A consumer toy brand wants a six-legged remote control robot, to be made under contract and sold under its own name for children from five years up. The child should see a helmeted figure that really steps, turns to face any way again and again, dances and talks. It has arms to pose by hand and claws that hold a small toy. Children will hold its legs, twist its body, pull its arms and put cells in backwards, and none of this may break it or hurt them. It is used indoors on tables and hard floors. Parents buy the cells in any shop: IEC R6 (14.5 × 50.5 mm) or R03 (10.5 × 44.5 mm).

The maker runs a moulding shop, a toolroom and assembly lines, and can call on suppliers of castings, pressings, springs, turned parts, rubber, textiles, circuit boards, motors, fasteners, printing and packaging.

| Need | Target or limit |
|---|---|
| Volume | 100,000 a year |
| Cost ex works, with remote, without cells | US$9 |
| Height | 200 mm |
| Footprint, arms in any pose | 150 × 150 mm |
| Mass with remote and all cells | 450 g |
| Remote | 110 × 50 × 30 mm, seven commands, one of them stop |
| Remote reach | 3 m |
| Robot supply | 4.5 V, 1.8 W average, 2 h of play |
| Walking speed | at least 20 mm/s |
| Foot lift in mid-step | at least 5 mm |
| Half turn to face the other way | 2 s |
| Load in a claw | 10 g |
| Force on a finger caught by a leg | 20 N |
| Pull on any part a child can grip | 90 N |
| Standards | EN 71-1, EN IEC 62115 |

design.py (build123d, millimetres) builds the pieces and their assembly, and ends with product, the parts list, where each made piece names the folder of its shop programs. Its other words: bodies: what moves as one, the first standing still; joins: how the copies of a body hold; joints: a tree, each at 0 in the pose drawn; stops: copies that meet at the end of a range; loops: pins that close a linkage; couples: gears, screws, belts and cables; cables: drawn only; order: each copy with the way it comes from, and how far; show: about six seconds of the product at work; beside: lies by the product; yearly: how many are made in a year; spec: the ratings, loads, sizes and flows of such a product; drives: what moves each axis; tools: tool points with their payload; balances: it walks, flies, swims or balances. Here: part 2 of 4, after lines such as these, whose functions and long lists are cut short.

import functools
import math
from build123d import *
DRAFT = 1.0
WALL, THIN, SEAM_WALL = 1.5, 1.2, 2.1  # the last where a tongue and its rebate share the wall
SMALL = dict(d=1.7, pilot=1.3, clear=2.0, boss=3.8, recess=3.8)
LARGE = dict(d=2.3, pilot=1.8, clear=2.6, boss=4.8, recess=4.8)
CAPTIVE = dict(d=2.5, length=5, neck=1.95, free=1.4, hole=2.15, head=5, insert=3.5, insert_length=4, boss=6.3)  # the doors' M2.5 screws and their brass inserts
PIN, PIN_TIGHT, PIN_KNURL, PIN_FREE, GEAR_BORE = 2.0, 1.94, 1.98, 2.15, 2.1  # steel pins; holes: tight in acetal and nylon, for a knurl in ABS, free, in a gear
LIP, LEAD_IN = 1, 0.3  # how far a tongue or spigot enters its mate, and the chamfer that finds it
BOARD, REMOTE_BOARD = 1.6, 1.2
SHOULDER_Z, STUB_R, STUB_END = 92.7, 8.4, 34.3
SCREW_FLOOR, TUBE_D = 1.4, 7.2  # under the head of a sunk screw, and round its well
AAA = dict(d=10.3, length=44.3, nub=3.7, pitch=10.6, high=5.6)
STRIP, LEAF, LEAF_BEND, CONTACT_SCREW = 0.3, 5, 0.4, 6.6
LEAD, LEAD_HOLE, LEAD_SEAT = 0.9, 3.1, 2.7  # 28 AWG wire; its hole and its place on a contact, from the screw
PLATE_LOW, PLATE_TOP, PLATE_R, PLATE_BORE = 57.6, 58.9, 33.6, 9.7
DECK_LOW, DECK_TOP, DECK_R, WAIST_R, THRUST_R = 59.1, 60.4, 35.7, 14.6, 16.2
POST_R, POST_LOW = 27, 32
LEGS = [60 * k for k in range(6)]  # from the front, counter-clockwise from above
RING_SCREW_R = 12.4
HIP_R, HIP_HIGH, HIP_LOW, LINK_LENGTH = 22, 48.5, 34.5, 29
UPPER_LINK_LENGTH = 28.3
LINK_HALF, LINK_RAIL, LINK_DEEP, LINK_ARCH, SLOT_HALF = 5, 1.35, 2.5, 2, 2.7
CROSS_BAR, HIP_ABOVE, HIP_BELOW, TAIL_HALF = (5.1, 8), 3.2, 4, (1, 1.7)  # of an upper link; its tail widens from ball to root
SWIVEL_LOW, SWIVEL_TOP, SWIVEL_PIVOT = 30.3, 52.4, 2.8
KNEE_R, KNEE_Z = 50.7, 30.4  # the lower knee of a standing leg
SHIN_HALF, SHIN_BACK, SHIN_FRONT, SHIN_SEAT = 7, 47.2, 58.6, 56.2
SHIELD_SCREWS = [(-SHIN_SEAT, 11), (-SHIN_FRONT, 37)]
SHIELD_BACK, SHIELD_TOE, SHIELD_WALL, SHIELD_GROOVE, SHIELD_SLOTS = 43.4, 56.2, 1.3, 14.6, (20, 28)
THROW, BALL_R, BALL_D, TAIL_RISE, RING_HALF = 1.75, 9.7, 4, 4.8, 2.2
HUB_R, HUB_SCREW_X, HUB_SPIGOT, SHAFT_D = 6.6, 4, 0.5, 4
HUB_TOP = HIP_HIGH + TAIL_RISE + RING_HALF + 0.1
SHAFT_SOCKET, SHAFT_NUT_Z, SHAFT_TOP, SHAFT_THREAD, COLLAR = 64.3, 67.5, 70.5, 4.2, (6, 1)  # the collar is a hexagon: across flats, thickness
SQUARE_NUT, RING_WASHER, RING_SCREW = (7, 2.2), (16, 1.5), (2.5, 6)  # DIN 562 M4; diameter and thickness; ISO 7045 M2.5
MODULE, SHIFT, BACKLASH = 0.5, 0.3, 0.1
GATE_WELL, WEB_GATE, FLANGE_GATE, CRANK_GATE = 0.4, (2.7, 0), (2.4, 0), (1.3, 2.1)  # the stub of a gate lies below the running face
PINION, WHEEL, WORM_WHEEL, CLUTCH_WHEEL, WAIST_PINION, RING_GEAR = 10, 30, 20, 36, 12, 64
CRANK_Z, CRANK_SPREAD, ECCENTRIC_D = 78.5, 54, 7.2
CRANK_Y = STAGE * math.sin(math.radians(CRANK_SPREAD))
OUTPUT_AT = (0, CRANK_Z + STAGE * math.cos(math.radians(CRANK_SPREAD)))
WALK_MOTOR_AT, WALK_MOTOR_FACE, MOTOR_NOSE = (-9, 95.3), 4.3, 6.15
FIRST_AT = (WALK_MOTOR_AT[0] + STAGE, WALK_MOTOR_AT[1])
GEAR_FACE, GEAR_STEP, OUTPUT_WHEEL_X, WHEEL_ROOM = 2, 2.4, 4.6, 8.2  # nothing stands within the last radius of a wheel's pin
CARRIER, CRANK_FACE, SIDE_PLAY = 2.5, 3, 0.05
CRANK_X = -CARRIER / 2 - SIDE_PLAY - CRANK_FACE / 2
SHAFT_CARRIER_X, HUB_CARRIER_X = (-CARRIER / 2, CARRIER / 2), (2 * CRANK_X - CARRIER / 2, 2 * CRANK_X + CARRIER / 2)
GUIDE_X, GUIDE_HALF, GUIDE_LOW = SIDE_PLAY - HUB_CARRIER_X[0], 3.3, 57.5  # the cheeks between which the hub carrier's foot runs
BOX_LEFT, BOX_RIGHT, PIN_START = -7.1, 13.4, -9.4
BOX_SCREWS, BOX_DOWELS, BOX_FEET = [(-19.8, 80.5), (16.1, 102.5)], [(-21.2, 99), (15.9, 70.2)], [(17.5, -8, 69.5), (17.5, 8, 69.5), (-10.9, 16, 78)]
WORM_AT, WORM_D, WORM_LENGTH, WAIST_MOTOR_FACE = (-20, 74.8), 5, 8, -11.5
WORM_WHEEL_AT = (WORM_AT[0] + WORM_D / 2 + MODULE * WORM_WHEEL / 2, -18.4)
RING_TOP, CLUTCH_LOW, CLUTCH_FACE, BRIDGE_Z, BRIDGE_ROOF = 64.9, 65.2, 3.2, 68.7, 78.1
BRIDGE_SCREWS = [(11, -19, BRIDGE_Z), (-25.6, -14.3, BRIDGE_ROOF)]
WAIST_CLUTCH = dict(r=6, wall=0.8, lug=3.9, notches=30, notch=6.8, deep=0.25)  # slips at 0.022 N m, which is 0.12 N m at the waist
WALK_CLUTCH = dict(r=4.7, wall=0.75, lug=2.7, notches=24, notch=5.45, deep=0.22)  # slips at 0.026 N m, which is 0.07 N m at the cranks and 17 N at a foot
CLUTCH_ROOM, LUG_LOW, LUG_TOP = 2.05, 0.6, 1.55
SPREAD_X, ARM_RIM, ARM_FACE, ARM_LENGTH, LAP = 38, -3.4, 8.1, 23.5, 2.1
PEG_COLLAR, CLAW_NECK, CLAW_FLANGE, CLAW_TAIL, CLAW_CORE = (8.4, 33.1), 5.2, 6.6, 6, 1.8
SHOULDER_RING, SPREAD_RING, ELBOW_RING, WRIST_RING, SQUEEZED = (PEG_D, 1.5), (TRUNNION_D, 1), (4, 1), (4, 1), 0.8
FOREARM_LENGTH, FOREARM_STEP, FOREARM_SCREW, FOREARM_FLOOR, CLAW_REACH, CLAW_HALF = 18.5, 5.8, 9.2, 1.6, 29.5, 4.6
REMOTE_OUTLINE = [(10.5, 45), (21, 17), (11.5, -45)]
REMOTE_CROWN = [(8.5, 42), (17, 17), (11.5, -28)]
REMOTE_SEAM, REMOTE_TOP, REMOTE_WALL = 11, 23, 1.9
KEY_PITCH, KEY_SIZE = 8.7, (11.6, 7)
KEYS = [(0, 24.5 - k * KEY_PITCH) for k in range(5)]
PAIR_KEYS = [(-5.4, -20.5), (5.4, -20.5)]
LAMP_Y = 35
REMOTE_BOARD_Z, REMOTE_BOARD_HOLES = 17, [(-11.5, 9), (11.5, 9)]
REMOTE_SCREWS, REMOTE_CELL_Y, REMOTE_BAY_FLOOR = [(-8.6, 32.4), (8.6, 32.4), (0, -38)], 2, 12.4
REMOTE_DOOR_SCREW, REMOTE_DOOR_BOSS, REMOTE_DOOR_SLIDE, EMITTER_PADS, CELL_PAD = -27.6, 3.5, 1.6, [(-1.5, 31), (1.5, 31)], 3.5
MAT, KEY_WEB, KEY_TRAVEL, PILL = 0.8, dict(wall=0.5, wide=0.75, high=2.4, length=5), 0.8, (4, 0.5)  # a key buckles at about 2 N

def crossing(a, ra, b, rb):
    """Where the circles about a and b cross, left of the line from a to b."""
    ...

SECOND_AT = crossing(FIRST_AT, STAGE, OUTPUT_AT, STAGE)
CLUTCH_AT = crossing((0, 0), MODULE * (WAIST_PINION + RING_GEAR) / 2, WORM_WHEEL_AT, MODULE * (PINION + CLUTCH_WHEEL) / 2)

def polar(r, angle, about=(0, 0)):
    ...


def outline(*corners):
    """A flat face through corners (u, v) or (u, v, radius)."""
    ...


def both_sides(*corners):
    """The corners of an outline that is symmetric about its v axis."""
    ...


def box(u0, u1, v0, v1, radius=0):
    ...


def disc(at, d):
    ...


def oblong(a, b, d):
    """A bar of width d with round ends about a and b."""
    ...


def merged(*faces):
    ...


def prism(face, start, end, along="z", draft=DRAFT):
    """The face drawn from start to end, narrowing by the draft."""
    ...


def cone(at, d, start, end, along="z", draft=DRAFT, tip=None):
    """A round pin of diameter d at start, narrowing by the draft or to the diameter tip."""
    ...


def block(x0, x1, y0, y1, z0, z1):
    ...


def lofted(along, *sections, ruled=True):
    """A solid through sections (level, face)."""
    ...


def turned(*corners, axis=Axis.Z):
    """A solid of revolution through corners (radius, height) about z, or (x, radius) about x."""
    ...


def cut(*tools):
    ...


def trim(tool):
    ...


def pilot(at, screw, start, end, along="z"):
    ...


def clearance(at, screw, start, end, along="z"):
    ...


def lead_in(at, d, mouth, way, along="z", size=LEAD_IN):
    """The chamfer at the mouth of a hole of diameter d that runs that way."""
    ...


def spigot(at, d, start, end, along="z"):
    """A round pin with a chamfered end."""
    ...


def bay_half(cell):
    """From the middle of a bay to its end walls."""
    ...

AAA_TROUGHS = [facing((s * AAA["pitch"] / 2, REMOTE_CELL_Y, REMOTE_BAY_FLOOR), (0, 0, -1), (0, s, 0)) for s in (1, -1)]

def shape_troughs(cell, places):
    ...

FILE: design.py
def claw_outline(inset=0.0):
    """About the middle of the grip; the jaws open toward -v."""
    wide, tip, gap = 9.6 - inset, -9.2 + 3 * inset, 3.1 + inset
    outer = [(0, 10.6 - inset), (7.2 - 0.7 * inset, 7.6 - 0.7 * inset), (wide, 1.4), (8.2 - 0.5 * inset, -4.2 + 1.4 * inset), (gap + 1.1 + 0.3 * inset, tip)]
    mouth = (gap, -math.sqrt((5.2 + inset) ** 2 - gap**2))
    left = lambda p: (-p[0], p[1])
    edges = [Edge.make_three_point_arc(outer[2], outer[0], left(outer[2])), Edge.make_three_point_arc(mouth, (0, 5.2 + inset), left(mouth))]
    for put in (lambda p: p, left):
        edges += [Edge.make_three_point_arc(*map(put, outer[2:])), Edge.make_line(put(outer[4]), put((gap, tip))), Edge.make_line(put((gap, tip)), put(mouth))]
    return Face(Wire(edges))


def claw_core():
    root = CLAW_REACH - FOREARM_LENGTH
    return cone((0, 0), CLAW_CORE, root + CLAW_TAIL, root - 1, draft=0.5)


def make_claw():
    """About the middle of its grip, cored from both sides. Its neck and its tail are its two bearings."""
    root, neck, flange, tail = CLAW_REACH - FOREARM_LENGTH, CLAW_NECK / 2, CLAW_FLANGE / 2, WRIST_RING[0] / 2
    with BuildPart() as claw:
        add([prism(claw_outline(), 0, s * CLAW_HALF, "x") for s in (-1, 1)])
        add(turned((0, root - 1.9), (4.2, root - 1.9), (4.2, root - 0.2), (neck, root - 0.15, 0.25), (neck, root + 1.7), (flange, root + 1.75), (flange, root + 3),
                   (tail, root + 3.05), (tail, root + CLAW_TAIL - LEAD_IN), (tail - LEAD_IN, root + CLAW_TAIL), (0, root + CLAW_TAIL)))
        cut(*(prism(claw_outline(1.15), s * CLAW_HALF, s * 0.7, "x") for s in (-1, 1)), claw_core())
    return claw.part


# Leg cage and legs. A leg's pieces are drawn for the front leg, which points along -y.

def around(shape, angles):
    return [Rot(0, 0, angle) * shape for angle in angles]


POSTS = [angle + 30 for angle in LEGS]
RING_SCREWS = [polar(RING_SCREW_R, angle - 90) for angle in LEGS[1::2]]


def buttress(inset=0.0):
    """The hollow web round the top of a post."""
    ring = lambda inner, narrow, outer, wide: outline(*both_sides((narrow - inset, -inner - inset), (wide - 1.3 * inset, -outer + inset, 1 - inset / 2)))
    low = (42, ring(24.4, 3, 27.6, 4)) if not inset else (50, ring(24.2, 3.6, 29.6, 5.5))
    return lofted("z", (PLATE_TOP if inset else PLATE_LOW, ring(24, 4.2, 31.8, 7.1)), low)


def make_cage():
    with BuildPart() as cage:
        add(turned((PLATE_BORE, PLATE_LOW), (PLATE_R - 1.4, PLATE_LOW), (PLATE_R - 1.3, 56.2), (PLATE_R - 0.2, 56.2), (PLATE_R, PLATE_TOP), (PLATE_BORE, PLATE_TOP)))
        add(around(buttress(), POSTS))
        add(around(Pos(0, -POST_R) * turned((0, PLATE_LOW), (2.7, PLATE_LOW), (2.4, POST_LOW + 0.4), (2, POST_LOW), (0, POST_LOW)), POSTS))
        add(around(cone((0, -HIP_R), 7.6, PLATE_LOW, SWIVEL_TOP + 0.1, draft=2), LEGS))
        cut(*around(buttress(THIN), POSTS), *around(cone((0, -POST_R), 2.8, 51, 40.5), POSTS))  # cored
        cut(*around(pilot((0, -POST_R), LARGE, POST_LOW, POST_LOW + 7), POSTS))
        cut(*around(cone((0, -HIP_R), SWIVEL_PIVOT + 0.27, SWIVEL_TOP, PLATE_TOP, tip=SWIVEL_PIVOT + 0.15), LEGS))  # deep, to hold a swivel upright until the cap is on
        cut(*around(lead_in((0, -HIP_R), SWIVEL_PIVOT + 0.27, SWIVEL_TOP + 0.1, 1), LEGS))
        cut(*(clearance(at, SMALL, PLATE_LOW, PLATE_TOP) for at in RING_SCREWS))
    return cage.part


CAP_RIM = 29


def make_bottom_cap():
    with BuildPart() as cap:
        add(turned((0, 15.4), (10, 15.4), (10.6, 16.4), (17, 19, 6), (23.8, 25, 3), (25, CAP_RIM), (0, CAP_RIM)))
        lug = lofted("z", (CAP_RIM, outline(*both_sides((6, -20), (4.3, -31.2, 3.6)))), (25.5, outline(*both_sides((5.8, -20), (4, -30.6, 3.4)))), (19.5, outline(*both_sides((4.4, -16), (3.2, -21, 1)))))
        add(around(lug, POSTS))
        add(around(cone((0, -POST_R), 7.1, CAP_RIM, POST_LOW + 1.4), POSTS))
        cut(turned((0, 16.8), (9.4, 16.8), (10, 17.7), (16.4, 20.3, 5), (22.6, 25.8, 2), (23.4, CAP_RIM), (0, CAP_RIM)))
        seat = cone((0, -HIP_R), 5.7, 19, SWIVEL_LOW - 0.2) & turned((0, 17), (10, 17), (16.6, 20.1), (22.7, 25.1), (24.9, CAP_RIM), (24.9, 31), (0, 31))
        add(around(seat.solid(), LEGS))
        cut(*around(cone((0, -HIP_R), SWIVEL_PIVOT + 0.27, SWIVEL_LOW, SWIVEL_LOW - 3.4, tip=SWIVEL_PIVOT + 0.19), LEGS))
        cut(*around(lead_in((0, -HIP_R), SWIVEL_PIVOT + 0.27, SWIVEL_LOW - 0.2, -1, size=0.5), LEGS), *around(lead_in((0, -POST_R), 5, POST_LOW + 1.4, -1, size=0.4), POSTS))
        cut(*around(cone((0, -POST_R), 5, POST_LOW + 2, POST_LOW, draft=0), POSTS), *around(clearance((0, -POST_R), LARGE, POST_LOW, 29), POSTS))
        cut(*around(cone((0, -POST_R), LARGE["recess"] + 0.3, 18, POST_LOW - SCREW_FLOOR, tip=LARGE["recess"]), POSTS))
    return cap.part


def make_hip_swivel():
    """Stands between cage and cap, and carries both hip pins."""
    with BuildPart() as swivel:
        r, half = SWIVEL_PIVOT / 2, LINK_HALF - LINK_RAIL - 0.15
        add(turned((0, SWIVEL_LOW - 3.2), (r - 0.8, SWIVEL_LOW - 3.2), (r, SWIVEL_LOW - 2.3), (r, SWIVEL_LOW), (1.95, SWIVEL_LOW + 0.02), (1.95, SWIVEL_TOP - 0.9),
                   (2.3, SWIVEL_TOP - 0.5), (2.3, SWIVEL_TOP - 0.02), (r, SWIVEL_TOP), (r, PLATE_TOP - 0.8), (r - 0.4, PLATE_TOP - 0.4), (0, PLATE_TOP - 0.4)))
        add([cone((0, z), 4.4, 0, s * half, "x") for z in (HIP_LOW, HIP_HIGH) for s in (-1, 1)])
        cut(*(cone((0, z), PIN_TIGHT, -half, half, "x", 0) for z in (HIP_LOW, HIP_HIGH)))
    return swivel.part


def link_line(length, arched):
    """The middle line of a link, (y, z) from the hip to the knee."""
    return [(0, 0), (-5, 0), (-11, LINK_ARCH * arched), (-14.5, LINK_ARCH * arched), (-20, 0), (-length, 0)]


def link_side(length, arched, deep, back):
    line = [(back, 0), *link_line(length, arched)[1:]] if arched else [(back, 0), (-length, 0)]
    return outline(*((y, z + deep) for y, z in line), *((y, z - deep) for y, z in line[::-1]))


def tail_line(rise):
    """The middle line of an upper link's tail, from its ball to its cross bar."""
    return [(HIP_R - BALL_R, rise), (HIP_R - BALL_R - 2, rise), (CROSS_BAR[1], 0)]


def tail_plan(play=0.0):
    """The outline of a tail from above, about its ball, with the link toward -v."""
    slim, wide = (half + play for half in TAIL_HALF)
    return outline(*both_sides((slim, 0), (slim, -1.4), (wide, -5.2), (wide, -7.5)))


def link(arched, rise=0.0, cheeks=False):
    """A ribbed link about its hip pin. With a rise it is an upper link: it slides on that pin, and has a tail with a ball."""
    length, back, inner = (UPPER_LINK_LENGTH, CROSS_BAR[1], LINK_HALF - LINK_RAIL) if rise else (LINK_LENGTH, 0, LINK_HALF - LINK_RAIL)
    window = 5.4 if rise else 3
    with BuildPart() as bar:
        hip = outline((5.4, LINK_DEEP), (3.4, HIP_ABOVE), (-4, HIP_ABOVE), (-9, 1.9), (-9, -0.9), (-4, -HIP_BELOW), (3.4, -HIP_BELOW), (5.4, -LINK_DEEP)) if rise else disc((0, 0), 2 * LINK_DEEP)
        add(prism(merged(link_side(length, arched, LINK_DEEP, back), disc((-length, 0), 2 * LINK_DEEP), hip), -LINK_HALF, LINK_HALF, "x", 0))
        if rise:  # the cross bar clears the ring
            cut(prism(outline(*((y, math.copysign(z, rise)) for y, z in ((back - 1.4, LINK_DEEP), (back, LINK_DEEP), (back, LINK_DEEP - 1.1)))), -LINK_HALF, LINK_HALF, "x", 0))
        if cheeks:
            add((prism(outline((2, 0), (1.85, 6, 1), (-2.5, 6, 1), (-5.5, 2), (-5.5, 0)), -6, 6, "x", 0) & prism(box(-LINK_HALF, LINK_HALF, -9, 9), 0, 7)).solid())
        cut(*(prism(box(-inner - 0.15, inner + 0.15, -window - 0.15, min(window, CROSS_BAR[0]) + 0.15), s * 8.6, -s * 0.01) for s in (-1, 1)))
        if arched:  # ladder ribs
            step = (length - 2.4 - window) / 4
            cells = [box(-inner, inner, -window - step * (k + 1), -window - step * k - 1.05) for k in range(4)]
        else:  # a long U rib
            cells = [oblong((0, -window - 2.7), (0, -length + 10), 3), box(-inner, inner, -length + 2.4, -length + 7.2)]
            cells += [box(s * 2.55, s * inner, -length + 8.3, -window - 1.1) for s in (-1, 1)]
        web = prism(link_side(length, arched, 0.55, 0), -LINK_HALF, LINK_HALF, "x", 0)
        cut(*(s for cell in cells for s in (prism(cell, -7, 7, draft=0) - web).solids()))
        cut(cone((-length, 0), PIN_FREE, -LINK_HALF, LINK_HALF, "x", 0))
        cut(prism(oblong((-SLOT_HALF, 0), (SLOT_HALF, 0), PIN_FREE) if rise else disc((0, 0), PIN_FREE), -LINK_HALF, LINK_HALF, "x", 0))
        if rise:
            ball, high = HIP_R - BALL_R, abs(rise)
            tail = [(ball, high + 1), (ball - 1.9, high + 1.5), (7.7, high + 1.4), (6.7, 3.9), (5.3, 2.3), (5.3, -2.3), (back - 0.1, -2.3), (ball - 1.9, high - 1.9), (ball, high - 1)]
            add((prism(outline(*((y, z * rise / high) for y, z in tail)), -3, 3, "x", 0) & prism(Pos(0, ball) * tail_plan(), -9, 9, draft=0)).solid())
            add(Solid.make_sphere(BALL_D / 2, Plane(origin=(0, ball, rise), x_dir=(0, -1, 0))))
    return bar.part


def make_straight_upper_link():
    return link(False, TAIL_RISE)


def make_arched_upper_link():
    return link(True, -TAIL_RISE)


def make_straight_lower_link():
    return link(False, cheeks=True)


def make_arched_lower_link():
    return link(True)


KNEES = [(-KNEE_R, KNEE_Z), (-KNEE_R, KNEE_Z + HIP_HIGH - HIP_LOW)]


def make_shin():
    """A channel inside the shield that holds the knee pins and ends in the toe; drawn where a standing front leg has it."""
    with BuildPart() as shin:
        side = outline((-SHIN_BACK, 48.2), (-54.2, 48.2, 2), (-SHIN_FRONT, 40, 4), (-SHIN_FRONT, 17), (-SHIN_SEAT, 14.5), (-SHIN_SEAT, 5, 3), (-53.4, -0.09, 2.5), (-49.5, 0.3, 2.5), (-SHIN_BACK, 5))
        add(prism(side, -SHIN_HALF, SHIN_HALF, "x", 0))
        trim(prism(outline(*both_sides((SHIN_HALF, 52), (SHIN_HALF, 15), (SHIN_HALF - 0.4, -3))), -SHIN_BACK, -60, "y", 0.6))
        room = outline((-45, 52), (-53.8, 52), (-53.8, 46), (-57.3, 39.6), (-57.3, 17.5), (-SHIN_SEAT + 1.3, 15), (-SHIN_SEAT + 1.3, 5.4), (-52.6, 1.9), (-45, 1.7))
        cut((prism(room, -6, 6, "x", 0) & prism(box(-LINK_HALF - 0.3, LINK_HALF + 0.3, -3, 55), -45, -60, "y", 0.6)).solid())
        for z in SHIELD_SLOTS:  # linings of the shield's slots
            add((prism(box(-5.95, 5.95, z - 2.35, z + 2.35, 0.3), -SHIN_FRONT, -66, "y", 0.5) & shield_body(0.4)).solid())
            cut(prism(box(-5.15, 5.15, z - 1.55, z + 1.55), -66, -SHIN_FRONT, "y", 0.5))
        cut(*(cone(at, PIN_KNURL, -SHIN_HALF, SHIN_HALF, "x", 0) for at in KNEES))
        cut(*(clearance((0, z), SMALL, y + 2, y - 1, "y") for y, z in SHIELD_SCREWS))
    return shin.part


# The shield's crown and its edges, (radius, height) from the top down
SHIELD_CROWN = [(50, 53.8), (56, 52.8), (61.2, 48.5), (64.2, 41), (65.1, 32), (64.6, 22), (63.2, 13), (60.2, 5), (55, -0.6), (50, -2.5)]
SHIELD_EDGE = [(46, 50.6), (51, 49.2), (55.6, 45.6), (58.8, 39.5), (60.2, 31.5), (60.4, 22), (59.4, 13), (57, 5), (53, -0.4), (48, -2.5)]
SHIELD_HEEL = [(-40, 9), (-SHIELD_BACK, 9), (-44.4, 4, 6), (-49, 0.35, 5), (-SHIELD_TOE, 0.25), (-SHIELD_TOE, -6), (-40, -6)]
SHIELD_NOTCH = [(-40, 48.4), (-51.6, 48.7, 1), (-54, 56), (-40, 56)]


@functools.cache
def shield_body(inset=0.0):
    def section(x, rows):
        points = []
        for k, (r, z) in enumerate(rows):
            a, b = rows[max(k - 1, 0)], rows[min(k + 1, len(rows) - 1)]
            out = Vector(a[1] - b[1], b[0] - a[0]).normalized() * inset * (1.25 if x else 1)
            points.append((-r + out.X, z - out.Y))
        corners = [points[-1], (-40, points[-1][1]), (-40, points[0][1]), points[0]]
        return x, Face(Wire([Edge.make_spline(points, parameters=list(range(len(rows)))), *(Edge.make_line(a, b) for a, b in zip(corners, corners[1:]))]))

    crown = lofted("x", section(-12, SHIELD_EDGE), section(0, SHIELD_CROWN), section(12, SHIELD_EDGE), ruled=False)
    width = [(8.6 - inset, -8), (10.2 - inset, 16), (11.5 - inset, 60)]
    ends = [width[2], (-width[2][0], 60), (-width[0][0], -8), width[0]]
    edges = [Edge.make_three_point_arc(*width), Edge.make_three_point_arc(*((-x, z) for x, z in width)), Edge.make_line(*ends[:2]), Edge.make_line(*ends[2:])]
    return (crown & prism(Face(Wire(edges)), -SHIELD_BACK + bool(inset), -68, "y", 0.8)).solid()


def shield_slots():
    return [prism(box(-6.1, 6.1, z - 2.5, z + 2.5, 0.3), -66, -61, "y", 0.5) for z in SHIELD_SLOTS]


def make_leg_shield():
    """Drawn where a standing front leg has it."""
    with BuildPart() as shield:
        add(shield_body())
        cut(shield_body(SHIELD_WALL))
        cut(*(prism(outline(*corners), -15, 15, "x", 0) for corners in (SHIELD_HEEL, SHIELD_NOTCH)))
        cut(prism(box(-7.9, 7.9, -3, 5), -50, -SHIELD_TOE, "y"))  # room for the toe
        posts = [cone((0, z), SMALL["boss"] + 0.3, -66, y, "y") for y, z in SHIELD_SCREWS]
        posts += [prism(box(s * (SHIN_HALF + 0.1), s * 14, 40.3, 41.7), -66, -46, "y", 0.5) for s in (-1, 1)]  # ribs beside the shin
        add([s for post in posts for s in (post & shield_body(SHIELD_WALL / 2)).solids()])
        cut(*shield_slots())
        cut(*(pilot((0, z), SMALL, y, y - 5, "y") for y, z in SHIELD_SCREWS))
        cut(*(block(-15, 15, -70, -40, SHIELD_GROOVE - 0.3, SHIELD_GROOVE + 0.3) - shield_body(0.3)).solids())
    return shield.part


def leg_pose(rise, lift):
    """Places of the upper link, lower link and shin of the front leg, with its ball lifted so far from the middle."""
    ball, hip = (-BALL_R, HIP_HIGH + rise + lift), (-HIP_R, HIP_HIGH)
    slope = math.degrees(math.atan2(ball[1] - hip[1], ball[0] - hip[0]) - math.asin(rise / math.dist(ball, hip)))
    upper = Pos(0, *ball) * Rot(slope, 0, 0) * Pos(0, BALL_R - HIP_R, -rise)
    top = (upper * Pos(0, -UPPER_LINK_LENGTH, 0)).position
    knee = crossing((-HIP_R, HIP_LOW), LINK_LENGTH, (top.Y, top.Z), HIP_HIGH - HIP_LOW)
    lower = Pos(0, -HIP_R, HIP_LOW) * Rot(math.degrees(math.atan2(HIP_LOW - knee[1], -HIP_R - knee[0])), 0, 0)
    shin = Pos(0, *knee) * Rot(math.degrees(math.atan2(knee[0] - top.Y, top.Z - knee[1])), 0, 0) * Pos(0, KNEE_R, -KNEE_Z)
    return upper, lower, shin


def arm_pose(side, forward, bend):
    """Places of the upper arm, forearm and claw."""
    upper = Pos(side * SPREAD_X, 0, SHOULDER_Z) * Rot(-forward, 0, 0) * Rot(0, 0, 90 - 90 * side)
    fore = upper * Pos(0, 0, -ARM_LENGTH) * Rot(-side * bend, 0, 0)
    return upper, fore, fore * Pos(LAP, 0, -CLAW_REACH)


# Drives. Each gear turns about its own z, with a tooth on +x.

def teeth(count, shift, addendum=0.92):
    """The outline of an involute spur gear of 20 degrees."""
    pitch, pressure = MODULE * count / 2, math.radians(20)
    base, root, tip = pitch * math.cos(pressure), pitch + MODULE * (shift - 1.25), pitch + MODULE * (shift + addendum)
    thick = MODULE * (math.pi / 2 + 2 * shift * math.tan(pressure)) - BACKLASH / 2
    involute = lambda r: math.tan(a := math.acos(min(base / r, 1))) - a
    half = lambda r: math.degrees(thick / (2 * pitch) + involute(pitch) - involute(r))
    foot, edges = max(base, root), []
    for k in range(count):
        at = lambda r, side, tooth=k: polar(r, tooth * 360 / count + side * half(r))
        for side in (-1, 1):
            edges.append(Edge.make_three_point_arc(at(foot, side), at((foot + tip) / 2, side), at(tip, side)))
            if foot > root:
                edges.append(Edge.make_line(at(root, side), at(foot, side)))
        edges += [Edge.make_line(at(tip, -1), at(tip, 1)), Edge.make_line(at(root, 1), at(root, -1, k + 1))]
    return Face(Wire(edges))


def meshed(at, count, mate_at, mate_count, mate_turn):
    """The turn at which a gear meshes with its mate."""
    line = math.degrees(math.atan2(at[1] - mate_at[1], at[0] - mate_at[0]))
    return line + 180 + 180 / count - (mate_turn - line) * mate_count / count


def gate_well(at, face):
    return cone(at, 1.8, face, face - GATE_WELL, tip=1.6)


def stepped_gear(pinion_face, wheel, shift=-SHIFT):
    with BuildPart() as gear:
        extrude(teeth(PINION, SHIFT), pinion_face, dir=(0, 0, -1))
        extrude(teeth(wheel, shift), GEAR_FACE, dir=(0, 0, 1))
        Hole(GEAR_BORE / 2)
        cut(gate_well(WEB_GATE, GEAR_FACE))
    return gear.part


def make_motor_pinion():
    """Its tips are cut back, so that it passes the seat of the motor's nose."""
    with BuildPart() as pinion:
        extrude(teeth(PINION, SHIFT, 0.82), 3, dir=(0, 0, 1))
        Hole(PIN_TIGHT / 2)
        cut(lead_in((0, 0), PIN_TIGHT, 0, 1, size=0.2))
    return pinion.part


def make_compound_gear():
    return stepped_gear(GEAR_STEP + 0.1, WHEEL)


def make_worm_wheel():
    with BuildPart() as wheel:
        add(stepped_gear(WORM_AT[1] - GEAR_FACE / 2 - RING_TOP - 0.1, WORM_WHEEL, 0))
        add(cone((0, 0), 6.45, 0, -4.6) - cone((0, 0), 3.4, 0, -5, draft=0))
    return wheel.part


CRANK_END = CRANK_FACE / 2 + SIDE_PLAY + CARRIER


def make_crank_gear():
    with BuildPart() as crank:
        extrude(teeth(WHEEL, -SHIFT), CRANK_FACE / 2, dir=(0, 0, 1), both=True)
        add([spigot((s * THROW, 0), ECCENTRIC_D, 0, s * CRANK_END) for s in (-1, 1)])
        Hole(GEAR_BORE / 2)
        cut(*(cone((s * 3.2, 0), 2.4, s * CRANK_END, -s * 0.3) for s in (-1, 1)), gate_well(CRANK_GATE, CRANK_END))
    return crank.part


def carrier_plate(half, low):
    """Two eyes on a stem, at the middle of their circle."""
    stem = outline(*both_sides((CRANK_Y, CRANK_Z), (CRANK_Y, CRANK_Z - 4), (half, CRANK_Z - 7), (half, low)))
    eyes = [(s * CRANK_Y, CRANK_Z) for s in (-1, 1)]
    return merged(stem, *(disc(at, ECCENTRIC_D + 2.4) for at in eyes)).cut(*(disc(at, ECCENTRIC_D + 0.2) for at in eyes)).faces()[0]

HUB_SCREWS, HUB_SEAT, FOOT_TOP, FOOT_HALF = [(s * HUB_SCREW_X, 0) for s in (-1, 1)], HUB_TOP + HUB_SPIGOT, HUB_TOP + 4.9, 4.6


def shaft_slot(play, low, high):
    return prism(oblong((0, -2 * THROW - 0.15), (0, 2 * THROW + 0.15), SHAFT_D + 2 * play), high, low, draft=-0.3)


def foot_holes():
    """In the hub carrier's foot: the slot that guides the central shaft, the seat of the hub and the holes for its screws."""
    low, top = HUB_TOP - 0.1, FOOT_TOP + 0.1
    return [shaft_slot(SIDE_PLAY, low, top), cone((0, 0), 2 * HUB_R - 0.5, low, HUB_SEAT, draft=0), *(pilot(at, SMALL, low, top) for at in HUB_SCREWS)]


def make_hub_carrier():
    """Its foot runs between the cheeks of the gearbox, close above the upper ring."""
    outer = -HUB_CARRIER_X[0]
    with BuildPart() as carrier:
        add(prism(carrier_plate(FOOT_HALF, FOOT_TOP - 1), *HUB_CARRIER_X, "x", 0))
        add(prism(outline((-outer, FOOT_TOP), (-3.75, FOOT_TOP), (-3.75, 67.5), (HUB_CARRIER_X[1], 69), (-outer, 69)), -FOOT_HALF, FOOT_HALF, "y", 0))
        plan = outline(*both_sides((2.2, -7.2), (outer, -FOOT_HALF), (outer, FOOT_HALF), (2.2, 7.2)))
        side = outline(*both_sides((0, HUB_TOP - 0.04), (outer, HUB_TOP + 0.04), (outer, FOOT_TOP - 0.08), (0, FOOT_TOP + 0.04)))
        add((prism(plan, HUB_TOP - 1, FOOT_TOP + 1, draft=0) & prism(side, -9, 9, "y", 0)).solid())
        add(block(-outer, -3.75, -FOOT_HALF, FOOT_HALF, FOOT_TOP - 1, FOOT_TOP))
        cut(*foot_holes())
    return carrier.part


def shaft_socket():
    return [cone((0, 0), SHAFT_D + 0.06, SHAFT_SOCKET, SHAFT_NUT_Z, draft=0), lead_in((0, 0), SHAFT_D + 0.06, SHAFT_SOCKET, 1, size=0.5)]


def make_shaft_carrier():
    """A square nut lies in its window. The central shaft is screwed through it until its tip bears on the plate."""
    nut, thick = SQUARE_NUT[0] / 2, SQUARE_NUT[1]
    with BuildPart() as carrier:
        add(prism(carrier_plate(5.6, SHAFT_SOCKET), *SHAFT_CARRIER_X, "x", 0))
        add([prism(box(-nut - THIN, nut + THIN, SHAFT_SOCKET, SHAFT_NUT_Z + 1.7), 0, s * nut, "x", 0) for s in (-1, 1)])
        window = outline(*both_sides((nut + 0.05, SHAFT_NUT_Z), (nut + 0.05, SHAFT_NUT_Z + thick + 0.1), (SHAFT_D / 2 + 0.2, SHAFT_NUT_Z + thick + 0.1), (SHAFT_D / 2 + 0.2, SHAFT_TOP)))
        cut(prism(window, -nut, nut, "x", 0), *shaft_socket())
    return carrier.part


def make_hub():
    """The upper follower ring turns on it, and the central shaft swings through it."""
    with BuildPart() as hub:
        low = HUB_TOP - 2 * RING_HALF - 0.3
        add(turned((0, HUB_SEAT), (HUB_R - 0.5, HUB_SEAT), (HUB_R - 0.3, HUB_SEAT - 0.2), (HUB_R - 0.3, HUB_TOP - 0.1), (HUB_R - 0.05, HUB_TOP - 0.35), (HUB_R, low), (HUB_R + 1.2, low), (HUB_R + 1.2, low - 1),
                   (HUB_R - 0.85, low - 1), (HUB_R - 0.95, HUB_SEAT - 1.3), (0, HUB_SEAT - 1.3)))
        cut(prism(oblong((0, -2 * THROW), (0, 2 * THROW), SHAFT_D + 0.4), HUB_SEAT - 2, HUB_SEAT, draft=0), *(clearance(at, SMALL, HUB_SEAT - 1.3, HUB_SEAT) for at in HUB_SCREWS))
    return hub.part


SHAFT_COLLAR, SHAFT_END = HIP_HIGH - TAIL_RISE + RING_HALF + 0.25, HIP_HIGH - TAIL_RISE - RING_HALF - 0.1
SHAFT_HOLE, WASHER_HOLE = (2.05, 7, 5.6), 2.7  # drill, its depth, the tap's depth


def make_central_shaft():
    """Threaded M4 at the top and driven by its hexagon collar, with thread lock. Its lower end is tapped M2.5 for the ring washer's screw."""
    r, (flats, thick), (drill, drilled, tapped) = SHAFT_D / 2, COLLAR, SHAFT_HOLE
    with BuildPart() as shaft:
        add(turned((0, SHAFT_END), (r - 0.2, SHAFT_END), (r, SHAFT_END + 0.2), (r, SHAFT_TOP - 0.5), (r - 0.5, SHAFT_TOP), (0, SHAFT_TOP)))
        with BuildSketch(Plane.XY.offset(SHAFT_COLLAR)):
            RegularPolygon(flats / 2, 6, major_radius=False)
        extrude(amount=thick)
        cut(cone((0, 0), RING_SCREW[0], SHAFT_END, SHAFT_END + tapped, draft=0), cone((0, 0), drill, SHAFT_END, SHAFT_END + drilled, draft=0))
    return shaft.part


def make_ring_washer():
    """Bears the lower ring close beside its balls."""
    d, thick = RING_WASHER
    with BuildPart() as washer:
        add(cone((0, 0), d, 0, thick, draft=0))
        Hole(WASHER_HOLE / 2)
    return washer.part


def ring_half(bore):
    """Two of these, face to face, hold three balls. Their pegs only locate them: the hub's flange and its carrier's foot, or the collar and washer, keep them together.
    Broad cheeks beside the first leg's tail make the ring turn with that leg."""
    lobes = LEGS[::2]
    pegs, holes = ([polar(8.6, angle - 90 + turn) for angle in lobes] for turn in (32, -32))
    with BuildPart() as ring:
        lobe, cheeks = box(-3.6, 3.6, -BALL_R - 2.4, 0, 1.5), outline(*both_sides((5.3, -6), (5.3, -10), (3.6, -14.4, 0.5)))
        add(prism(merged(disc((0, 0), 2 * HUB_R + 3), *around(lobe, lobes[1:]), cheeks, *(disc(at, 3.6) for at in pegs + holes)), 0, RING_HALF, draft=0))
        add([Pos(*at) * turned((0, 0), (0.8, 0), (0.8, -1.5), (0.5, -1.9), (0, -1.9)) for at in pegs])
        cut(cone((0, 0), bore, 0, RING_HALF, draft=0), *(cone(at, 1.54, 0, RING_HALF, draft=0) for at in holes))
        cut(*around(Solid.make_sphere(BALL_D / 2 + 0.1, Plane(origin=(0, -BALL_R, 0), x_dir=(0, -1, 0))), lobes))
        cut(*around(cone((0, -BALL_R), 2.6, 0, RING_HALF, draft=0), lobes), prism(Pos(0, -BALL_R) * tail_plan(0.1), 0, RING_HALF, draft=0))
        cut(*around(prism(outline(*both_sides((1.15, -BALL_R), (2.15, -BALL_R - 2.8))), 0, RING_HALF, draft=0), lobes[1:]))
    return ring.part


def make_upper_ring_half():
    return ring_half(2 * HUB_R + 0.2)


def make_lower_ring_half():
    return ring_half(SHAFT_D + 0.15)


def gearbox_outline(grow=0.0):
    return outline((-16.5 - grow, 70.1 - grow, 8 + grow), (17.2 + grow, 70.1 - grow, 8 + grow), (17.2 + grow, 103.6 + grow, 11 + grow), (-19.3 - grow, 103.6 + grow, 6 + grow), (-19.3 - grow, 88), (-16.5 - grow, 84))


def motor_outline(at, grow=0.0):
    return (disc(at, 20 + 2 * grow) & box(at[0] - 12, at[0] + 12, at[1] - 7.5 - grow, at[1] + 7.5 + grow)).faces()[0]


CRANKS = [(-CRANK_Y, CRANK_Z), (CRANK_Y, CRANK_Z)]
SECOND_WHEEL_X = OUTPUT_WHEEL_X + CLUTCH_FACE + 0.4
FIRST_WHEEL_X = SECOND_WHEEL_X + GEAR_STEP
OUTPUT_END = CRANK_X - CRANK_FACE / 2 - 0.2
SECOND_PIN_X, FIRST_PIN_X = SECOND_WHEEL_X - 9, FIRST_WHEEL_X - 4


def gearbox_foot(wall, *screws):
    """A ledge with a slot for each screw into the deck."""
    (x, low, z), (_, high, _) = screws[0], screws[-1]
    tip = x + math.copysign(2.2, x)
    ledge = prism(box(low - 2.3, high + 2.3, z - 0.07, z + 1.37), wall, tip, "x", 0.8)
    return ledge.cut(*(prism(oblong((x, y), (2 * tip - x, y), SMALL["clear"]), z - 1, z + 2, draft=0) for _, y, _ in screws)).solid()


def gearbox_lugs(places, end, draft=DRAFT):
    return [prism(oblong(at, (at[0] * 0.85, at[1] - (at[1] - 82) * 0.12), SMALL["boss"]), 0, end, "x", draft) for at in places]


def carrier_gap(side):
    """Where the carriers leave the gearbox."""
    return prism(box(-8.5, 8.5, 66, 72), 0, side * GUIDE_X, "x")


def guide_cheek(side):
    """Reaches down into the ring gear and guides the hub carrier's foot. Under a push from above, its flange sets down on the ring gear and spares the feet of the gearbox."""
    face, flange, low = side * GUIDE_X, side * (PLATE_BORE + 1.8), RING_TOP + 0.15
    cheek = prism(box(-GUIDE_HALF, GUIDE_HALF, GUIDE_LOW, 70), face, flange, "x") & cone((0, 0), 2 * PLATE_BORE - 0.5, GUIDE_LOW - 1, 71, draft=0)
    ribs = [prism(box(y - 0.55, y + 0.55, low + 0.5, 70), face, flange, "x", 0.5) for y in (0.8 - GUIDE_HALF, GUIDE_HALF - 0.8)]
    return [cheek.solid(), prism(box(-GUIDE_HALF - 0.2, GUIDE_HALF + 0.2, low - 0.04, low + 1.3), face, flange, "x", 0.5), *ribs]


def nose_seat():
    """The bore for the walking motor's nose, and the room round its pinion."""
    return [cone(WALK_MOTOR_AT, MOTOR_NOSE + 0.06, WALK_MOTOR_FACE, WALK_MOTOR_FACE + 2, "x", 0), cone(WALK_MOTOR_AT, 7.1, BOX_RIGHT + THIN, WALK_MOTOR_FACE + 2, "x", 0.8)]


def make_gearbox_base():
    """The half that carries the gear pins and the nose of the motor, and so sets every centre distance."""
    pad = SHAFT_CARRIER_X[1] + SIDE_PLAY
    pins = [*((at, pad, PIN_START + 16, OUTPUT_AT) for at in CRANKS), (OUTPUT_AT, OUTPUT_WHEEL_X + CLUTCH_FACE + 0.1, PIN_START + 20, SECOND_AT),
            (SECOND_AT, SECOND_WHEEL_X + GEAR_FACE + 0.1, SECOND_PIN_X + 14, FIRST_AT), (FIRST_AT, FIRST_WHEEL_X + GEAR_FACE + 0.1, FIRST_PIN_X + 10, WALK_MOTOR_AT)]
    room = lambda wheel: cone(wheel, 2 * WHEEL_ROOM + 0.25, 0, BOX_RIGHT, "x", 0.8)
    with BuildPart() as base:
        add(prism(gearbox_outline(THIN), 0, BOX_RIGHT + THIN, "x"))
        add([*gearbox_lugs(BOX_SCREWS, 6), *gearbox_lugs(BOX_DOWELS, 3)])
        cut(prism(gearbox_outline(), 0, BOX_RIGHT, "x"), carrier_gap(1))
        add([(cone(at, 4.5, BOX_RIGHT, face, "x") - room(wheel)).solid() for at, face, _, wheel in pins[:-1]])  # each flat toward the wheel that passes it
        add([cone(FIRST_AT, 4.3, BOX_RIGHT, pins[-1][1], "x"), cone(FIRST_AT, 4.2, BOX_RIGHT, pins[-1][2] + 0.9, "x")])
        add((cone(WALK_MOTOR_AT, 9.5, BOX_RIGHT, WALK_MOTOR_FACE, "x") - room(FIRST_AT)).solid())
        ribs = [(-7, 7, 73.6), (-17, -CRANK_Y, CRANK_Z), (CRANK_Y, 17.7, CRANK_Z)]  # guide the shaft carrier
        add([prism(box(y0, y1, z - 0.6, z + 0.6), BOX_RIGHT, pad, "x", 0.6) for y0, y1, z in ribs])
        add([*guide_cheek(1), prism(box(-0.6, 0.6, SHAFT_NUT_Z - 1, SHAFT_NUT_Z + 4), GUIDE_X + 0.5, SQUARE_NUT[0] / 2 + 0.25, "x")])  # the rib keeps the nut in its window
        add(prism(box(-0.6, 0.6, 69.5, 73.6), BOX_RIGHT, GUIDE_X, "x", 0.6))
        add(gearbox_foot(BOX_RIGHT, *BOX_FEET[:2]))
        cut(*(cone(at, PIN_KNURL, face, end, "x", 0) for at, face, end, _ in pins), *nose_seat(), lead_in(WALK_MOTOR_AT, MOTOR_NOSE + 0.06, WALK_MOTOR_FACE, 1, "x"))
        cut(*(pilot(at, SMALL, 0, 6, "x") for at in BOX_SCREWS), *(cone(at, 1.68, 0, 3, "x", 0) for at in BOX_DOWELS))
        cut(*(cone(at, PIN, BOX_RIGHT + THIN, PIN_START + 17.8, "x") for at in CRANKS))  # cored
    return base.part


WIRE_FORK = (-11, 10, 92.6)


def worm_wheel_notch():
    x, y = WORM_WHEEL_AT
    return block(x, x + 6.1, y - 1, y + 4.4, 66, WORM_AT[1] + 1.5)


def make_gearbox_lid():
    """The half with the walking motor's cradle; a rib under it holds the waist motor down, and a fork holds that motor's leads."""
    back, (_, fork, level) = WALK_MOTOR_FACE - 25, WIRE_FORK
    with BuildPart() as lid:
        add(prism(gearbox_outline(THIN), 0, BOX_LEFT - THIN, "x"))
        add(prism(motor_outline(WALK_MOTOR_AT, 1.35), BOX_LEFT, back - THIN, "x", 0.5))
        add([*gearbox_lugs(BOX_SCREWS + BOX_DOWELS, -1.3, 0), *(spigot(at, 1.6, 0, 2, "x") for at in BOX_DOWELS)])
        add([prism(box(-4.75, -3.25, WORM_AT[1] + 9.95, 87.4), BOX_LEFT, back - 1, "x", 0.5), gearbox_foot(BOX_LEFT, BOX_FEET[2])])
        add([prism(box(fork + s * 1.2 - 0.7, fork + s * 1.2 + 0.7, level - 1, level + 1), BOX_LEFT, -14, "x", 0.5) for s in (-1, 1)])
        add([cone(at, 4.3, BOX_LEFT, PIN_START - 0.1, "x") for at in (*CRANKS, OUTPUT_AT)])
        cut(prism(gearbox_outline(), 0, BOX_LEFT, "x"), prism(motor_outline(WALK_MOTOR_AT, 0.23), 0, back, "x", 0.5), carrier_gap(-1), worm_wheel_notch())
        add([*guide_cheek(-1), prism(merged(box(-15, 15, CRANK_Z - 1, CRANK_Z + 1), *(disc(at, 4.4) for at in CRANKS)), BOX_LEFT, -GUIDE_X, "x", 0)])  # both guide the hub carrier
        add([cone(OUTPUT_AT, 4.2, BOX_LEFT, OUTPUT_END - 0.15, "x"), cone(SECOND_AT, 4.2, BOX_LEFT, SECOND_WHEEL_X - GEAR_STEP - 0.25, "x", tip=3.7)])
        add(prism(box(FIRST_AT[0] + 1.15, FIRST_AT[0] + 2.6, FIRST_AT[1] - 1, FIRST_AT[1] + 2.5), BOX_LEFT, SECOND_WHEEL_X - 0.25, "x", 0.5))  # keeps the first gear on its pin
        cut(*(cone(at, PIN + 0.24, -4, PIN_START - 0.1, "x", 0.5) for at in (*CRANKS, OUTPUT_AT)), cone(SECOND_AT, PIN + 0.27, 6, SECOND_PIN_X - 0.2, "x", 0.5))
        cut(prism(merged(disc(WALK_MOTOR_AT, 10.2), box(WALK_MOTOR_AT[0] - 8, WALK_MOTOR_AT[0] + 8, WALK_MOTOR_AT[1] - 1.6, WALK_MOTOR_AT[1] + 1.6)), back, back - 2, "x", 0))
        cut(*(clearance(at, SMALL, 0, -1.3, "x") for at in BOX_SCREWS), prism(outline((back - 1.5, -18.5), (back + 0.6, -20.7), (back - 1.5, -20.7)), 85, 105, draft=0))  # the corner clears the shell
    return lid.part


WORM_PIN_Z, CLUTCH_PIN_Z = 61.5, 59.2


def make_deck():
    """Carries both drives. It turns under the ring gear, and bears on the cage by a narrow greased bead."""
    x, z = WORM_AT
    with BuildPart() as deck:
        add(turned((WAIST_R + 0.15, PLATE_TOP + 0.02), (THRUST_R, PLATE_TOP + 0.02), (THRUST_R + 0.2, DECK_LOW), (DECK_R, DECK_LOW), (DECK_R, DECK_TOP - 0.05), (PLATE_R, DECK_TOP), (WAIST_R + 0.15, DECK_TOP)))
        cut(block(PLATE_R + 0.3, 40, -2, 2, DECK_LOW, DECK_TOP))  # keys it to the left shell
        cut(block(0.5 - DECK_R, -40, -20, 20, DECK_LOW, DECK_TOP))  # a flat for the gate
        add([cone(foot[:2], SMALL["boss"] + 0.4, DECK_TOP, foot[2], draft=0.6) for foot in BOX_FEET])
        add([cone(at[:2], SMALL["boss"] + 0.3, DECK_TOP, at[2], draft=0.6) for at in BRIDGE_SCREWS])
        add([cone(WORM_WHEEL_AT, 4.4, DECK_TOP, RING_TOP), cone(CLUTCH_AT, 4.4, DECK_TOP, DECK_TOP + 1.2)])
        for face, way, bore, reach in ((WAIST_MOTOR_FACE, -1, MOTOR_NOSE + 0.06, 4.8), (WAIST_MOTOR_FACE + 25, 1, 10.1, 6.6)):  # the motor's end walls
            wall = prism(box(x - reach, x + reach, *sorted((face + way * 0.05, face + way * 1.55))), DECK_TOP, z + 2, draft=0.5)
            add((wall - prism(oblong(WORM_AT, (x, z + 9), bore), face - 3, face + 3, "y", 0)).solid())
        cut(block(x - 1.4, x + 1.4, WAIST_MOTOR_FACE + 24, WAIST_MOTOR_FACE + 28, z - 7.6, z))  # for its lower terminal
        add(prism(box(x - 8.9, x - 7.45, -8, 1), DECK_TOP, z + 5, draft=0.5))
        add(prism(box(x + 6, BOX_FEET[2][0], WAIST_MOTOR_FACE + 25.2, WAIST_MOTOR_FACE + 26.45), DECK_TOP, z + 1, draft=0.5))  # braces the tall foot
        cut(*(pilot(at[:2], SMALL, at[2], at[2] - 8) for at in BOX_FEET + BRIDGE_SCREWS))
        cut(cone(WORM_WHEEL_AT, PIN_KNURL, RING_TOP, WORM_PIN_Z, draft=0), cone(CLUTCH_AT, PIN_KNURL, RING_TOP, PLATE_TOP, draft=0))
    return deck.part


RISER_X = -6.2


def make_gear_bridge():
    """Holds the tops of the clutch pin and the worm wheel's pin. Its roof covers the worm and the worm wheel, and keeps leads out of them."""
    low, high = (at[:2] for at in BRIDGE_SCREWS)
    with BuildPart() as bridge:
        add(prism(merged(oblong(low, (RISER_X + 3, low[1]), 4.6), box(RISER_X - 0.6, RISER_X + 3, -22.6, -18.1)), BRIDGE_Z, BRIDGE_Z + 1.3, draft=0))
        add(lofted("z", (BRIDGE_Z + 1.3, box(RISER_X - 0.6, RISER_X + 0.8, -22.6, -18.1)), (BRIDGE_ROOF, box(RISER_X - 0.75, RISER_X + 0.65, -22.5, -18.2))))
        roof = outline((RISER_X + 0.65, -18.2), (RISER_X + 0.65, -22.5), (-10, -24.2, 2), (-19.5, -24.2, 2), (-27.2, -15.6), (-25.6, -13.3), (-8.8, -13.3, 1), (-8.8, -18.2))
        add(prism(merged(roof, disc(high, 4.4)), BRIDGE_ROOF, BRIDGE_ROOF + 1.3, draft=0))
        add([cone(WORM_WHEEL_AT, 3.9, BRIDGE_ROOF, WORM_AT[1] + GEAR_FACE / 2 + 0.2), cone(CLUTCH_AT, 4, BRIDGE_Z, CLUTCH_PIN_Z + 13.1)])
        for at, mouth, top in ((WORM_WHEEL_AT, WORM_AT[1] + GEAR_FACE / 2 + 0.2, BRIDGE_ROOF), (CLUTCH_AT, BRIDGE_Z, CLUTCH_PIN_Z + 12.2)):
            cut(cone(at, PIN_FREE, mouth, top, draft=0), lead_in(at, PIN_FREE, mouth, 1))
        cut(*(clearance((x, y), SMALL, z, z + 1.3) for x, y, z in BRIDGE_SCREWS))
    return bridge.part


def make_worm():
    """Single start, right-handed; a gap faces +x at z = 0. It runs in silicone grease, and the rated torque of the waist then takes 0.75 mN m of the motor."""
    lead, r = math.pi * MODULE, WORM_D / 2
    gap = lambda radius: lead / 4 + BACKLASH / 2 + (radius - r) * math.tan(math.radians(20))
    root, over = r - 1.25 * MODULE, r + MODULE
    with BuildPart() as worm:
        Cylinder(r + 0.85 * MODULE, WORM_LENGTH, rotation=(0, 0, 45))
        section = Plane.XZ.location * outline((root, -gap(root)), (over, -gap(over)), (over, gap(over)), (root, gap(root)))
        turn = Solid.sweep(section, Wire([Edge.make_helix(lead, lead, r)]), is_frenet=True)
        for k in range(-3, 3):
            cut(turn.moved(Pos(0, 0, k * lead)))
        Hole(PIN_TIGHT / 2)
    return worm.part


def clutch_flange(clutch):
    """Two pockets in this flange of a pinion carry and drive the clutch ring."""
    lug = clutch["lug"]
    add(cone((0, 0), 2 * lug + 2.2, 0, CLUTCH_ROOM - 0.05, draft=0))
    cut(*around(block(-0.75, 0.75, lug - 0.3, lug + 2, LUG_LOW - 0.02, CLUTCH_ROOM), (0, 180)), gate_well(FLANGE_GATE, CLUTCH_ROOM - 0.05))


def clutch_ring(clutch):
    """Its two noses lie in notches of the wheel. Under too much torque it goes oval and slips, either way."""
    outer, top, half, notch = clutch["r"] + clutch["wall"] / 2, CLUTCH_ROOM - 0.1, 180 / clutch["notches"], clutch["notch"] - 0.02
    with BuildPart() as ring:
        nose = outline((outer - 0.5, -1.1), polar(notch, -half), (notch + clutch["deep"], 0), polar(notch, half), (outer - 0.5, 1.1))
        add(prism(merged(disc((0, 0), 2 * outer), *around(nose, (0, 180))), 0.05, top, draft=0))
        Hole(outer - clutch["wall"])
        add(around(block(-0.6, 0.6, clutch["lug"], clutch["r"], LUG_LOW, LUG_TOP), (0, 180)))
    return ring.part


def clutch_wheel(clutch, count):
    with BuildPart() as wheel:
        extrude(teeth(count, -SHIFT), CLUTCH_FACE, dir=(0, 0, 1))
        cut(prism(outline(*(polar(clutch["notch"] + clutch["deep"] * (1 - k % 2), k * 180 / clutch["notches"]) for k in range(2 * clutch["notches"]))), 0, CLUTCH_ROOM, draft=0))
        Hole(GEAR_BORE / 2)
        cut(gate_well(WEB_GATE, CLUTCH_FACE))
    return wheel.part


def make_clutch_pinion():
    with BuildPart() as pinion:
        extrude(teeth(WAIST_PINION, SHIFT), CLUTCH_LOW - DECK_TOP - 1.3, dir=(0, 0, -1))
        clutch_flange(WAIST_CLUTCH)
        Hole(GEAR_BORE / 2)
    return pinion.part


def make_clutch_ring():
    return clutch_ring(WAIST_CLUTCH)


def make_clutch_wheel():
    return clutch_wheel(WAIST_CLUTCH, CLUTCH_WHEEL)


def make_output_gear():
    """The pinion that turns both cranks, on the driven side of the walking clutch."""
    with BuildPart() as pinion:
        extrude(teeth(PINION, SHIFT), OUTPUT_WHEEL_X - OUTPUT_END, dir=(0, 0, -1))
        add(cone((0, 0), 6.45, 0, SHAFT_CARRIER_X[0] + 0.4 - OUTPUT_WHEEL_X))
        clutch_flange(WALK_CLUTCH)
        Hole(GEAR_BORE / 2)
    return pinion.part


def make_output_clutch_ring():
    return clutch_ring(WALK_CLUTCH)


def make_output_clutch_wheel():
    return clutch_wheel(WALK_CLUTCH, WHEEL)


def make_ring_gear():
    """Screwed to the cage; it is the waist's journal, and its teeth keep the deck down."""
    with BuildPart() as ring:
        add(prism(teeth(RING_GEAR, -SHIFT), DECK_TOP + 0.15, RING_TOP, draft=0))
        add(cone((0, 0), 2 * WAIST_R, DECK_TOP + 0.15, PLATE_TOP, draft=0))
        cut(turned((PLATE_BORE + 1.2, DECK_TOP + 1.3), (13.9, DECK_TOP + 1.3), (14, RING_TOP), (PLATE_BORE + 1.1, RING_TOP)))
        add([cone(at, SMALL["boss"], DECK_TOP + 1, RING_TOP, draft=0) for at in RING_SCREWS])
        cut(cone((0, 0), 2 * PLATE_BORE + 0.2, PLATE_TOP, RING_TOP), *(pilot(at, SMALL, PLATE_TOP, RING_TOP - 1) for at in RING_SCREWS))
    return ring.part


# Remote. It lies on z = 0 and points along +y

def remote_outline(corners, inset=0.0):
    return outline(*both_sides(*((x - inset, y - math.copysign(inset, y) * (abs(y) > 20), 3.5 - inset) for x, y in corners)))


def remote_top_body(inset=0.0):
    return lofted("z", (REMOTE_SEAM, remote_outline(REMOTE_OUTLINE, inset)), (14.5 - inset / 2, remote_outline(REMOTE_OUTLINE, inset + 0.15)), (REMOTE_TOP - inset, remote_outline(REMOTE_CROWN, inset * 0.5)))


def key_outlines(grow=0.0):
    wide, high = (size / 2 + grow for size in KEY_SIZE)
    faces = [box(x - wide, x + wide, y - high, y + high, 1.2) for x, y in KEYS]
    for x, y in PAIR_KEYS:
        s, half = math.copysign(1, x), 4.5 + grow
        corners = [(-half, -half + 1), (-half + 1, -half - 0.3), (half - 2.6, -half - 0.3), (half, -half + 3), (half, half - 1.4), (half - 2, half + 0.3), (-half, half + 0.3)]
        faces.append(outline(*((x + s * u, y + v, 0.6) for u, v in corners)))
    return faces


def emitter_notch():
    return cone((0, REMOTE_SEAM), 3.06, 42, 47, "y", 0).fuse(cone((0, REMOTE_SEAM), 4, 42, 43.45, "y", 0))


MAT_LOW = REMOTE_BOARD_Z + REMOTE_BOARD
MAT_TOP, PILL_TOP = MAT_LOW + MAT, MAT_LOW + KEY_TRAVEL + PILL[1]


def make_remote_top():
    with BuildPart() as top:
        add(remote_top_body())
        cut(remote_top_body(1.4), prism(remote_outline(REMOTE_OUTLINE, 0.93), REMOTE_SEAM, REMOTE_SEAM + LIP + 0.15, draft=0))
        posts = [cone(at, LARGE["boss"] + 0.4, REMOTE_TOP, REMOTE_SEAM) for at in REMOTE_SCREWS] + [cone(at, SMALL["boss"] + 0.2, REMOTE_TOP, MAT_LOW) for at in REMOTE_BOARD_HOLES]
        posts += [block(s * 7.2, s * 8.2, -13, 27, MAT_TOP, REMOTE_TOP) for s in (-1, 1)]  # press the keypad on the board
        add([s for post in posts for s in (post & remote_top_body(0.6)).solids()])
        cut(*(pilot(at, LARGE, REMOTE_SEAM, REMOTE_SEAM + 5.4) for at in REMOTE_SCREWS), *(pilot(at, SMALL, MAT_LOW, MAT_LOW + 3.6) for at in REMOTE_BOARD_HOLES))
        cut(*(prism(key, REMOTE_TOP, REMOTE_TOP - 1.4, draft=0) for key in key_outlines(0.2)), emitter_notch())
        cut(prism(merged(disc((0, LAMP_Y), 5.6), box(-1.3, 1.3, 27, 43)), REMOTE_TOP, REMOTE_TOP - 0.3, draft=0))
        cut(prism(merged(*key_outlines(1.05)[len(KEYS):]), REMOTE_TOP, REMOTE_TOP - 0.4, draft=0))  # the pair of keys lies in a recess
        cut(cone((0, LAMP_Y), 3, REMOTE_TOP, REMOTE_TOP - 2, draft=0))
    return top.part


REMOTE_BAY_END = REMOTE_CELL_Y + bay_half(AAA)


def remote_bay(grow=0.0):
    half, narrow, wide = bay_half(AAA) + grow, AAA["pitch"] + 0.1 + grow, AAA["pitch"] + 2.4 + grow
    return outline(*both_sides((narrow, REMOTE_CELL_Y - half), (narrow, 13.5), (wide, 16.5), (wide, REMOTE_CELL_Y + half)))


def remote_door_outline(grow=0.0, slide=0.0):
    return outline(*both_sides((3.6 + grow, REMOTE_DOOR_SCREW - 3.9 - grow - slide, 1), (11.4 + grow, -23 - grow - slide, 1), (13.6 + grow, 15), (13.6 + grow, REMOTE_BAY_END + grow)))


def remote_contacts():
    """Screw places of the link contact and of the two end contacts."""
    reach = bay_half(AAA) - CONTACT_SCREW
    return [(0, REMOTE_CELL_Y - reach), (0, REMOTE_CELL_Y + reach), (-AAA["pitch"], REMOTE_CELL_Y + reach)]


def tongue_slot():
    """For the door's tongue; it takes the place of one inner shoulder."""
    return block(-2.4, 2.4, REMOTE_BAY_END - 1, REMOTE_BAY_END + 2.2, 1.2, 15)


def door_boss_room(grow=0.0):
    return oblong((0, REMOTE_DOOR_SCREW), (0, REMOTE_DOOR_SCREW - REMOTE_DOOR_SLIDE), CAPTIVE["head"] + 2.7 + 2 * grow)


def make_remote_bottom():
    """The bosses of the contact screws rise to the board: they carry it under the keys, and keep it 0.9 off the screws' points."""
    with BuildPart() as bottom:
        shell = lambda inset, floor=0: lofted("z", *((z, remote_outline(REMOTE_OUTLINE, inset + more)) for z, more in ((floor, 1.5), (floor + 1.2, 0.4), (REMOTE_SEAM, 0))))
        add([shell(0), prism(remote_outline(REMOTE_OUTLINE, 1), REMOTE_SEAM, REMOTE_SEAM + LIP, draft=0)])
        cut(shell(REMOTE_WALL, WALL), prism(remote_outline(REMOTE_OUTLINE, REMOTE_WALL), REMOTE_SEAM, REMOTE_SEAM + LIP, draft=0), block(-2.5, 2.5, 40, 46, REMOTE_SEAM, REMOTE_SEAM + LIP))
        add([prism(remote_door_outline(1, REMOTE_DOOR_SLIDE), 1, 2.4, draft=0), prism(remote_bay(1.35), 1, REMOTE_BAY_FLOOR + THIN, draft=0.6)])
        add([(prism(oblong((x, y), (1.5 * x, y + 1), 7.3), 1, REMOTE_SEAM) & shell(0.7, 0.7)).solid() for x, y in REMOTE_SCREWS])
        add([cone((0, REMOTE_DOOR_SCREW), CAPTIVE["boss"] + 0.2, 1, REMOTE_DOOR_BOSS + CAPTIVE["insert_length"] + 0.3), prism(door_boss_room(THIN), 1, REMOTE_DOOR_BOSS + THIN, draft=0)])
        add([cone(at, SMALL["boss"], REMOTE_BAY_FLOOR, REMOTE_BOARD_Z) for at in remote_contacts()])
        add([cone(at, 3, REMOTE_BAY_FLOOR, REMOTE_BOARD_Z) for at in ((-8.5, -19), (8.5, -19))])  # carry the board under the keys
        cut(prism(remote_bay(0.15), 0, REMOTE_BAY_FLOOR, draft=0.6), prism(remote_door_outline(0.15, REMOTE_DOOR_SLIDE), 0, 1.2, draft=0))
        shape_troughs(AAA, AAA_TROUGHS)
        cut(*(cone(at, LARGE["recess"] + 0.3, 0, REMOTE_SEAM - SCREW_FLOOR) for at in REMOTE_SCREWS), *(clearance(at, LARGE, 9, REMOTE_SEAM) for at in REMOTE_SCREWS))
        cut(prism(door_boss_room(), 0, REMOTE_DOOR_BOSS, draft=0), cone((0, REMOTE_DOOR_SCREW), CAPTIVE["insert"], REMOTE_DOOR_BOSS, REMOTE_SEAM, draft=0))
        cut(*(pilot(at, SMALL, REMOTE_BAY_FLOOR, REMOTE_BOARD_Z) for at in remote_contacts()))
        cut(tongue_slot(), emitter_notch())
        cut(*(cone((x, y - LEAD_HOLE), 2, REMOTE_BAY_FLOOR, REMOTE_BAY_FLOOR + 2, draft=0) for x, y in remote_contacts()[1:]))  # for the leads
    return bottom.part


REMOTE_DOOR_SEAT = REMOTE_DOOR_BOSS - 1.3


def make_remote_door():
    with BuildPart() as door:
        add(prism(remote_door_outline(), 0, 1.2, draft=0))
        add(block(-2, 2, REMOTE_BAY_END - 2, REMOTE_BAY_END + 1.5, 1.2, 2.3))
        add([block(-8, 8, y - 0.5, y + 0.5, 1.2, 1.45) for y in (-15, 19)])  # ribs keep the cells down
        add(cone((0, REMOTE_DOOR_SCREW), CAPTIVE["head"] + 2.4, 1.2, REMOTE_DOOR_BOSS, draft=0))
        cut(cone((0, REMOTE_DOOR_SCREW), CAPTIVE["hole"], 0, REMOTE_DOOR_BOSS, draft=0), cone((0, REMOTE_DOOR_SCREW), CAPTIVE["head"] + 0.3, 0, REMOTE_DOOR_SEAT, draft=0))
    return door.part


def make_carbon_pill():
    with BuildPart() as pill:
        add(cone((0, 0), PILL[0], 0, PILL[1], draft=0))
    return pill.part


# The keypad is drawn with the tops of its pills on z = 0.
PILL_PLACES = [Pos(*at, -PILL[1]) for at in KEYS + PAIR_KEYS]
MAT_UNDER, MAT_OVER, KEY_TOP = (z - PILL_TOP for z in (MAT_LOW, MAT_TOP, REMOTE_TOP + 1.7))
KEY_FOOT, WEB_RUN = MAT_OVER + KEY_WEB["high"], KEY_WEB["wall"] * math.hypot(1, KEY_WEB["wide"] / KEY_WEB["high"])


def key_rooms(inset=0.0):
    """Under each key, from its opening in the mat up to its foot, inset so far."""
    openings = key_outlines(KEY_WEB["wide"] - WEB_RUN)
    return [lofted("z", (MAT_UNDER, opening), (MAT_OVER, opening), (KEY_FOOT, foot)) for opening, foot in zip(openings, key_outlines(-inset))]
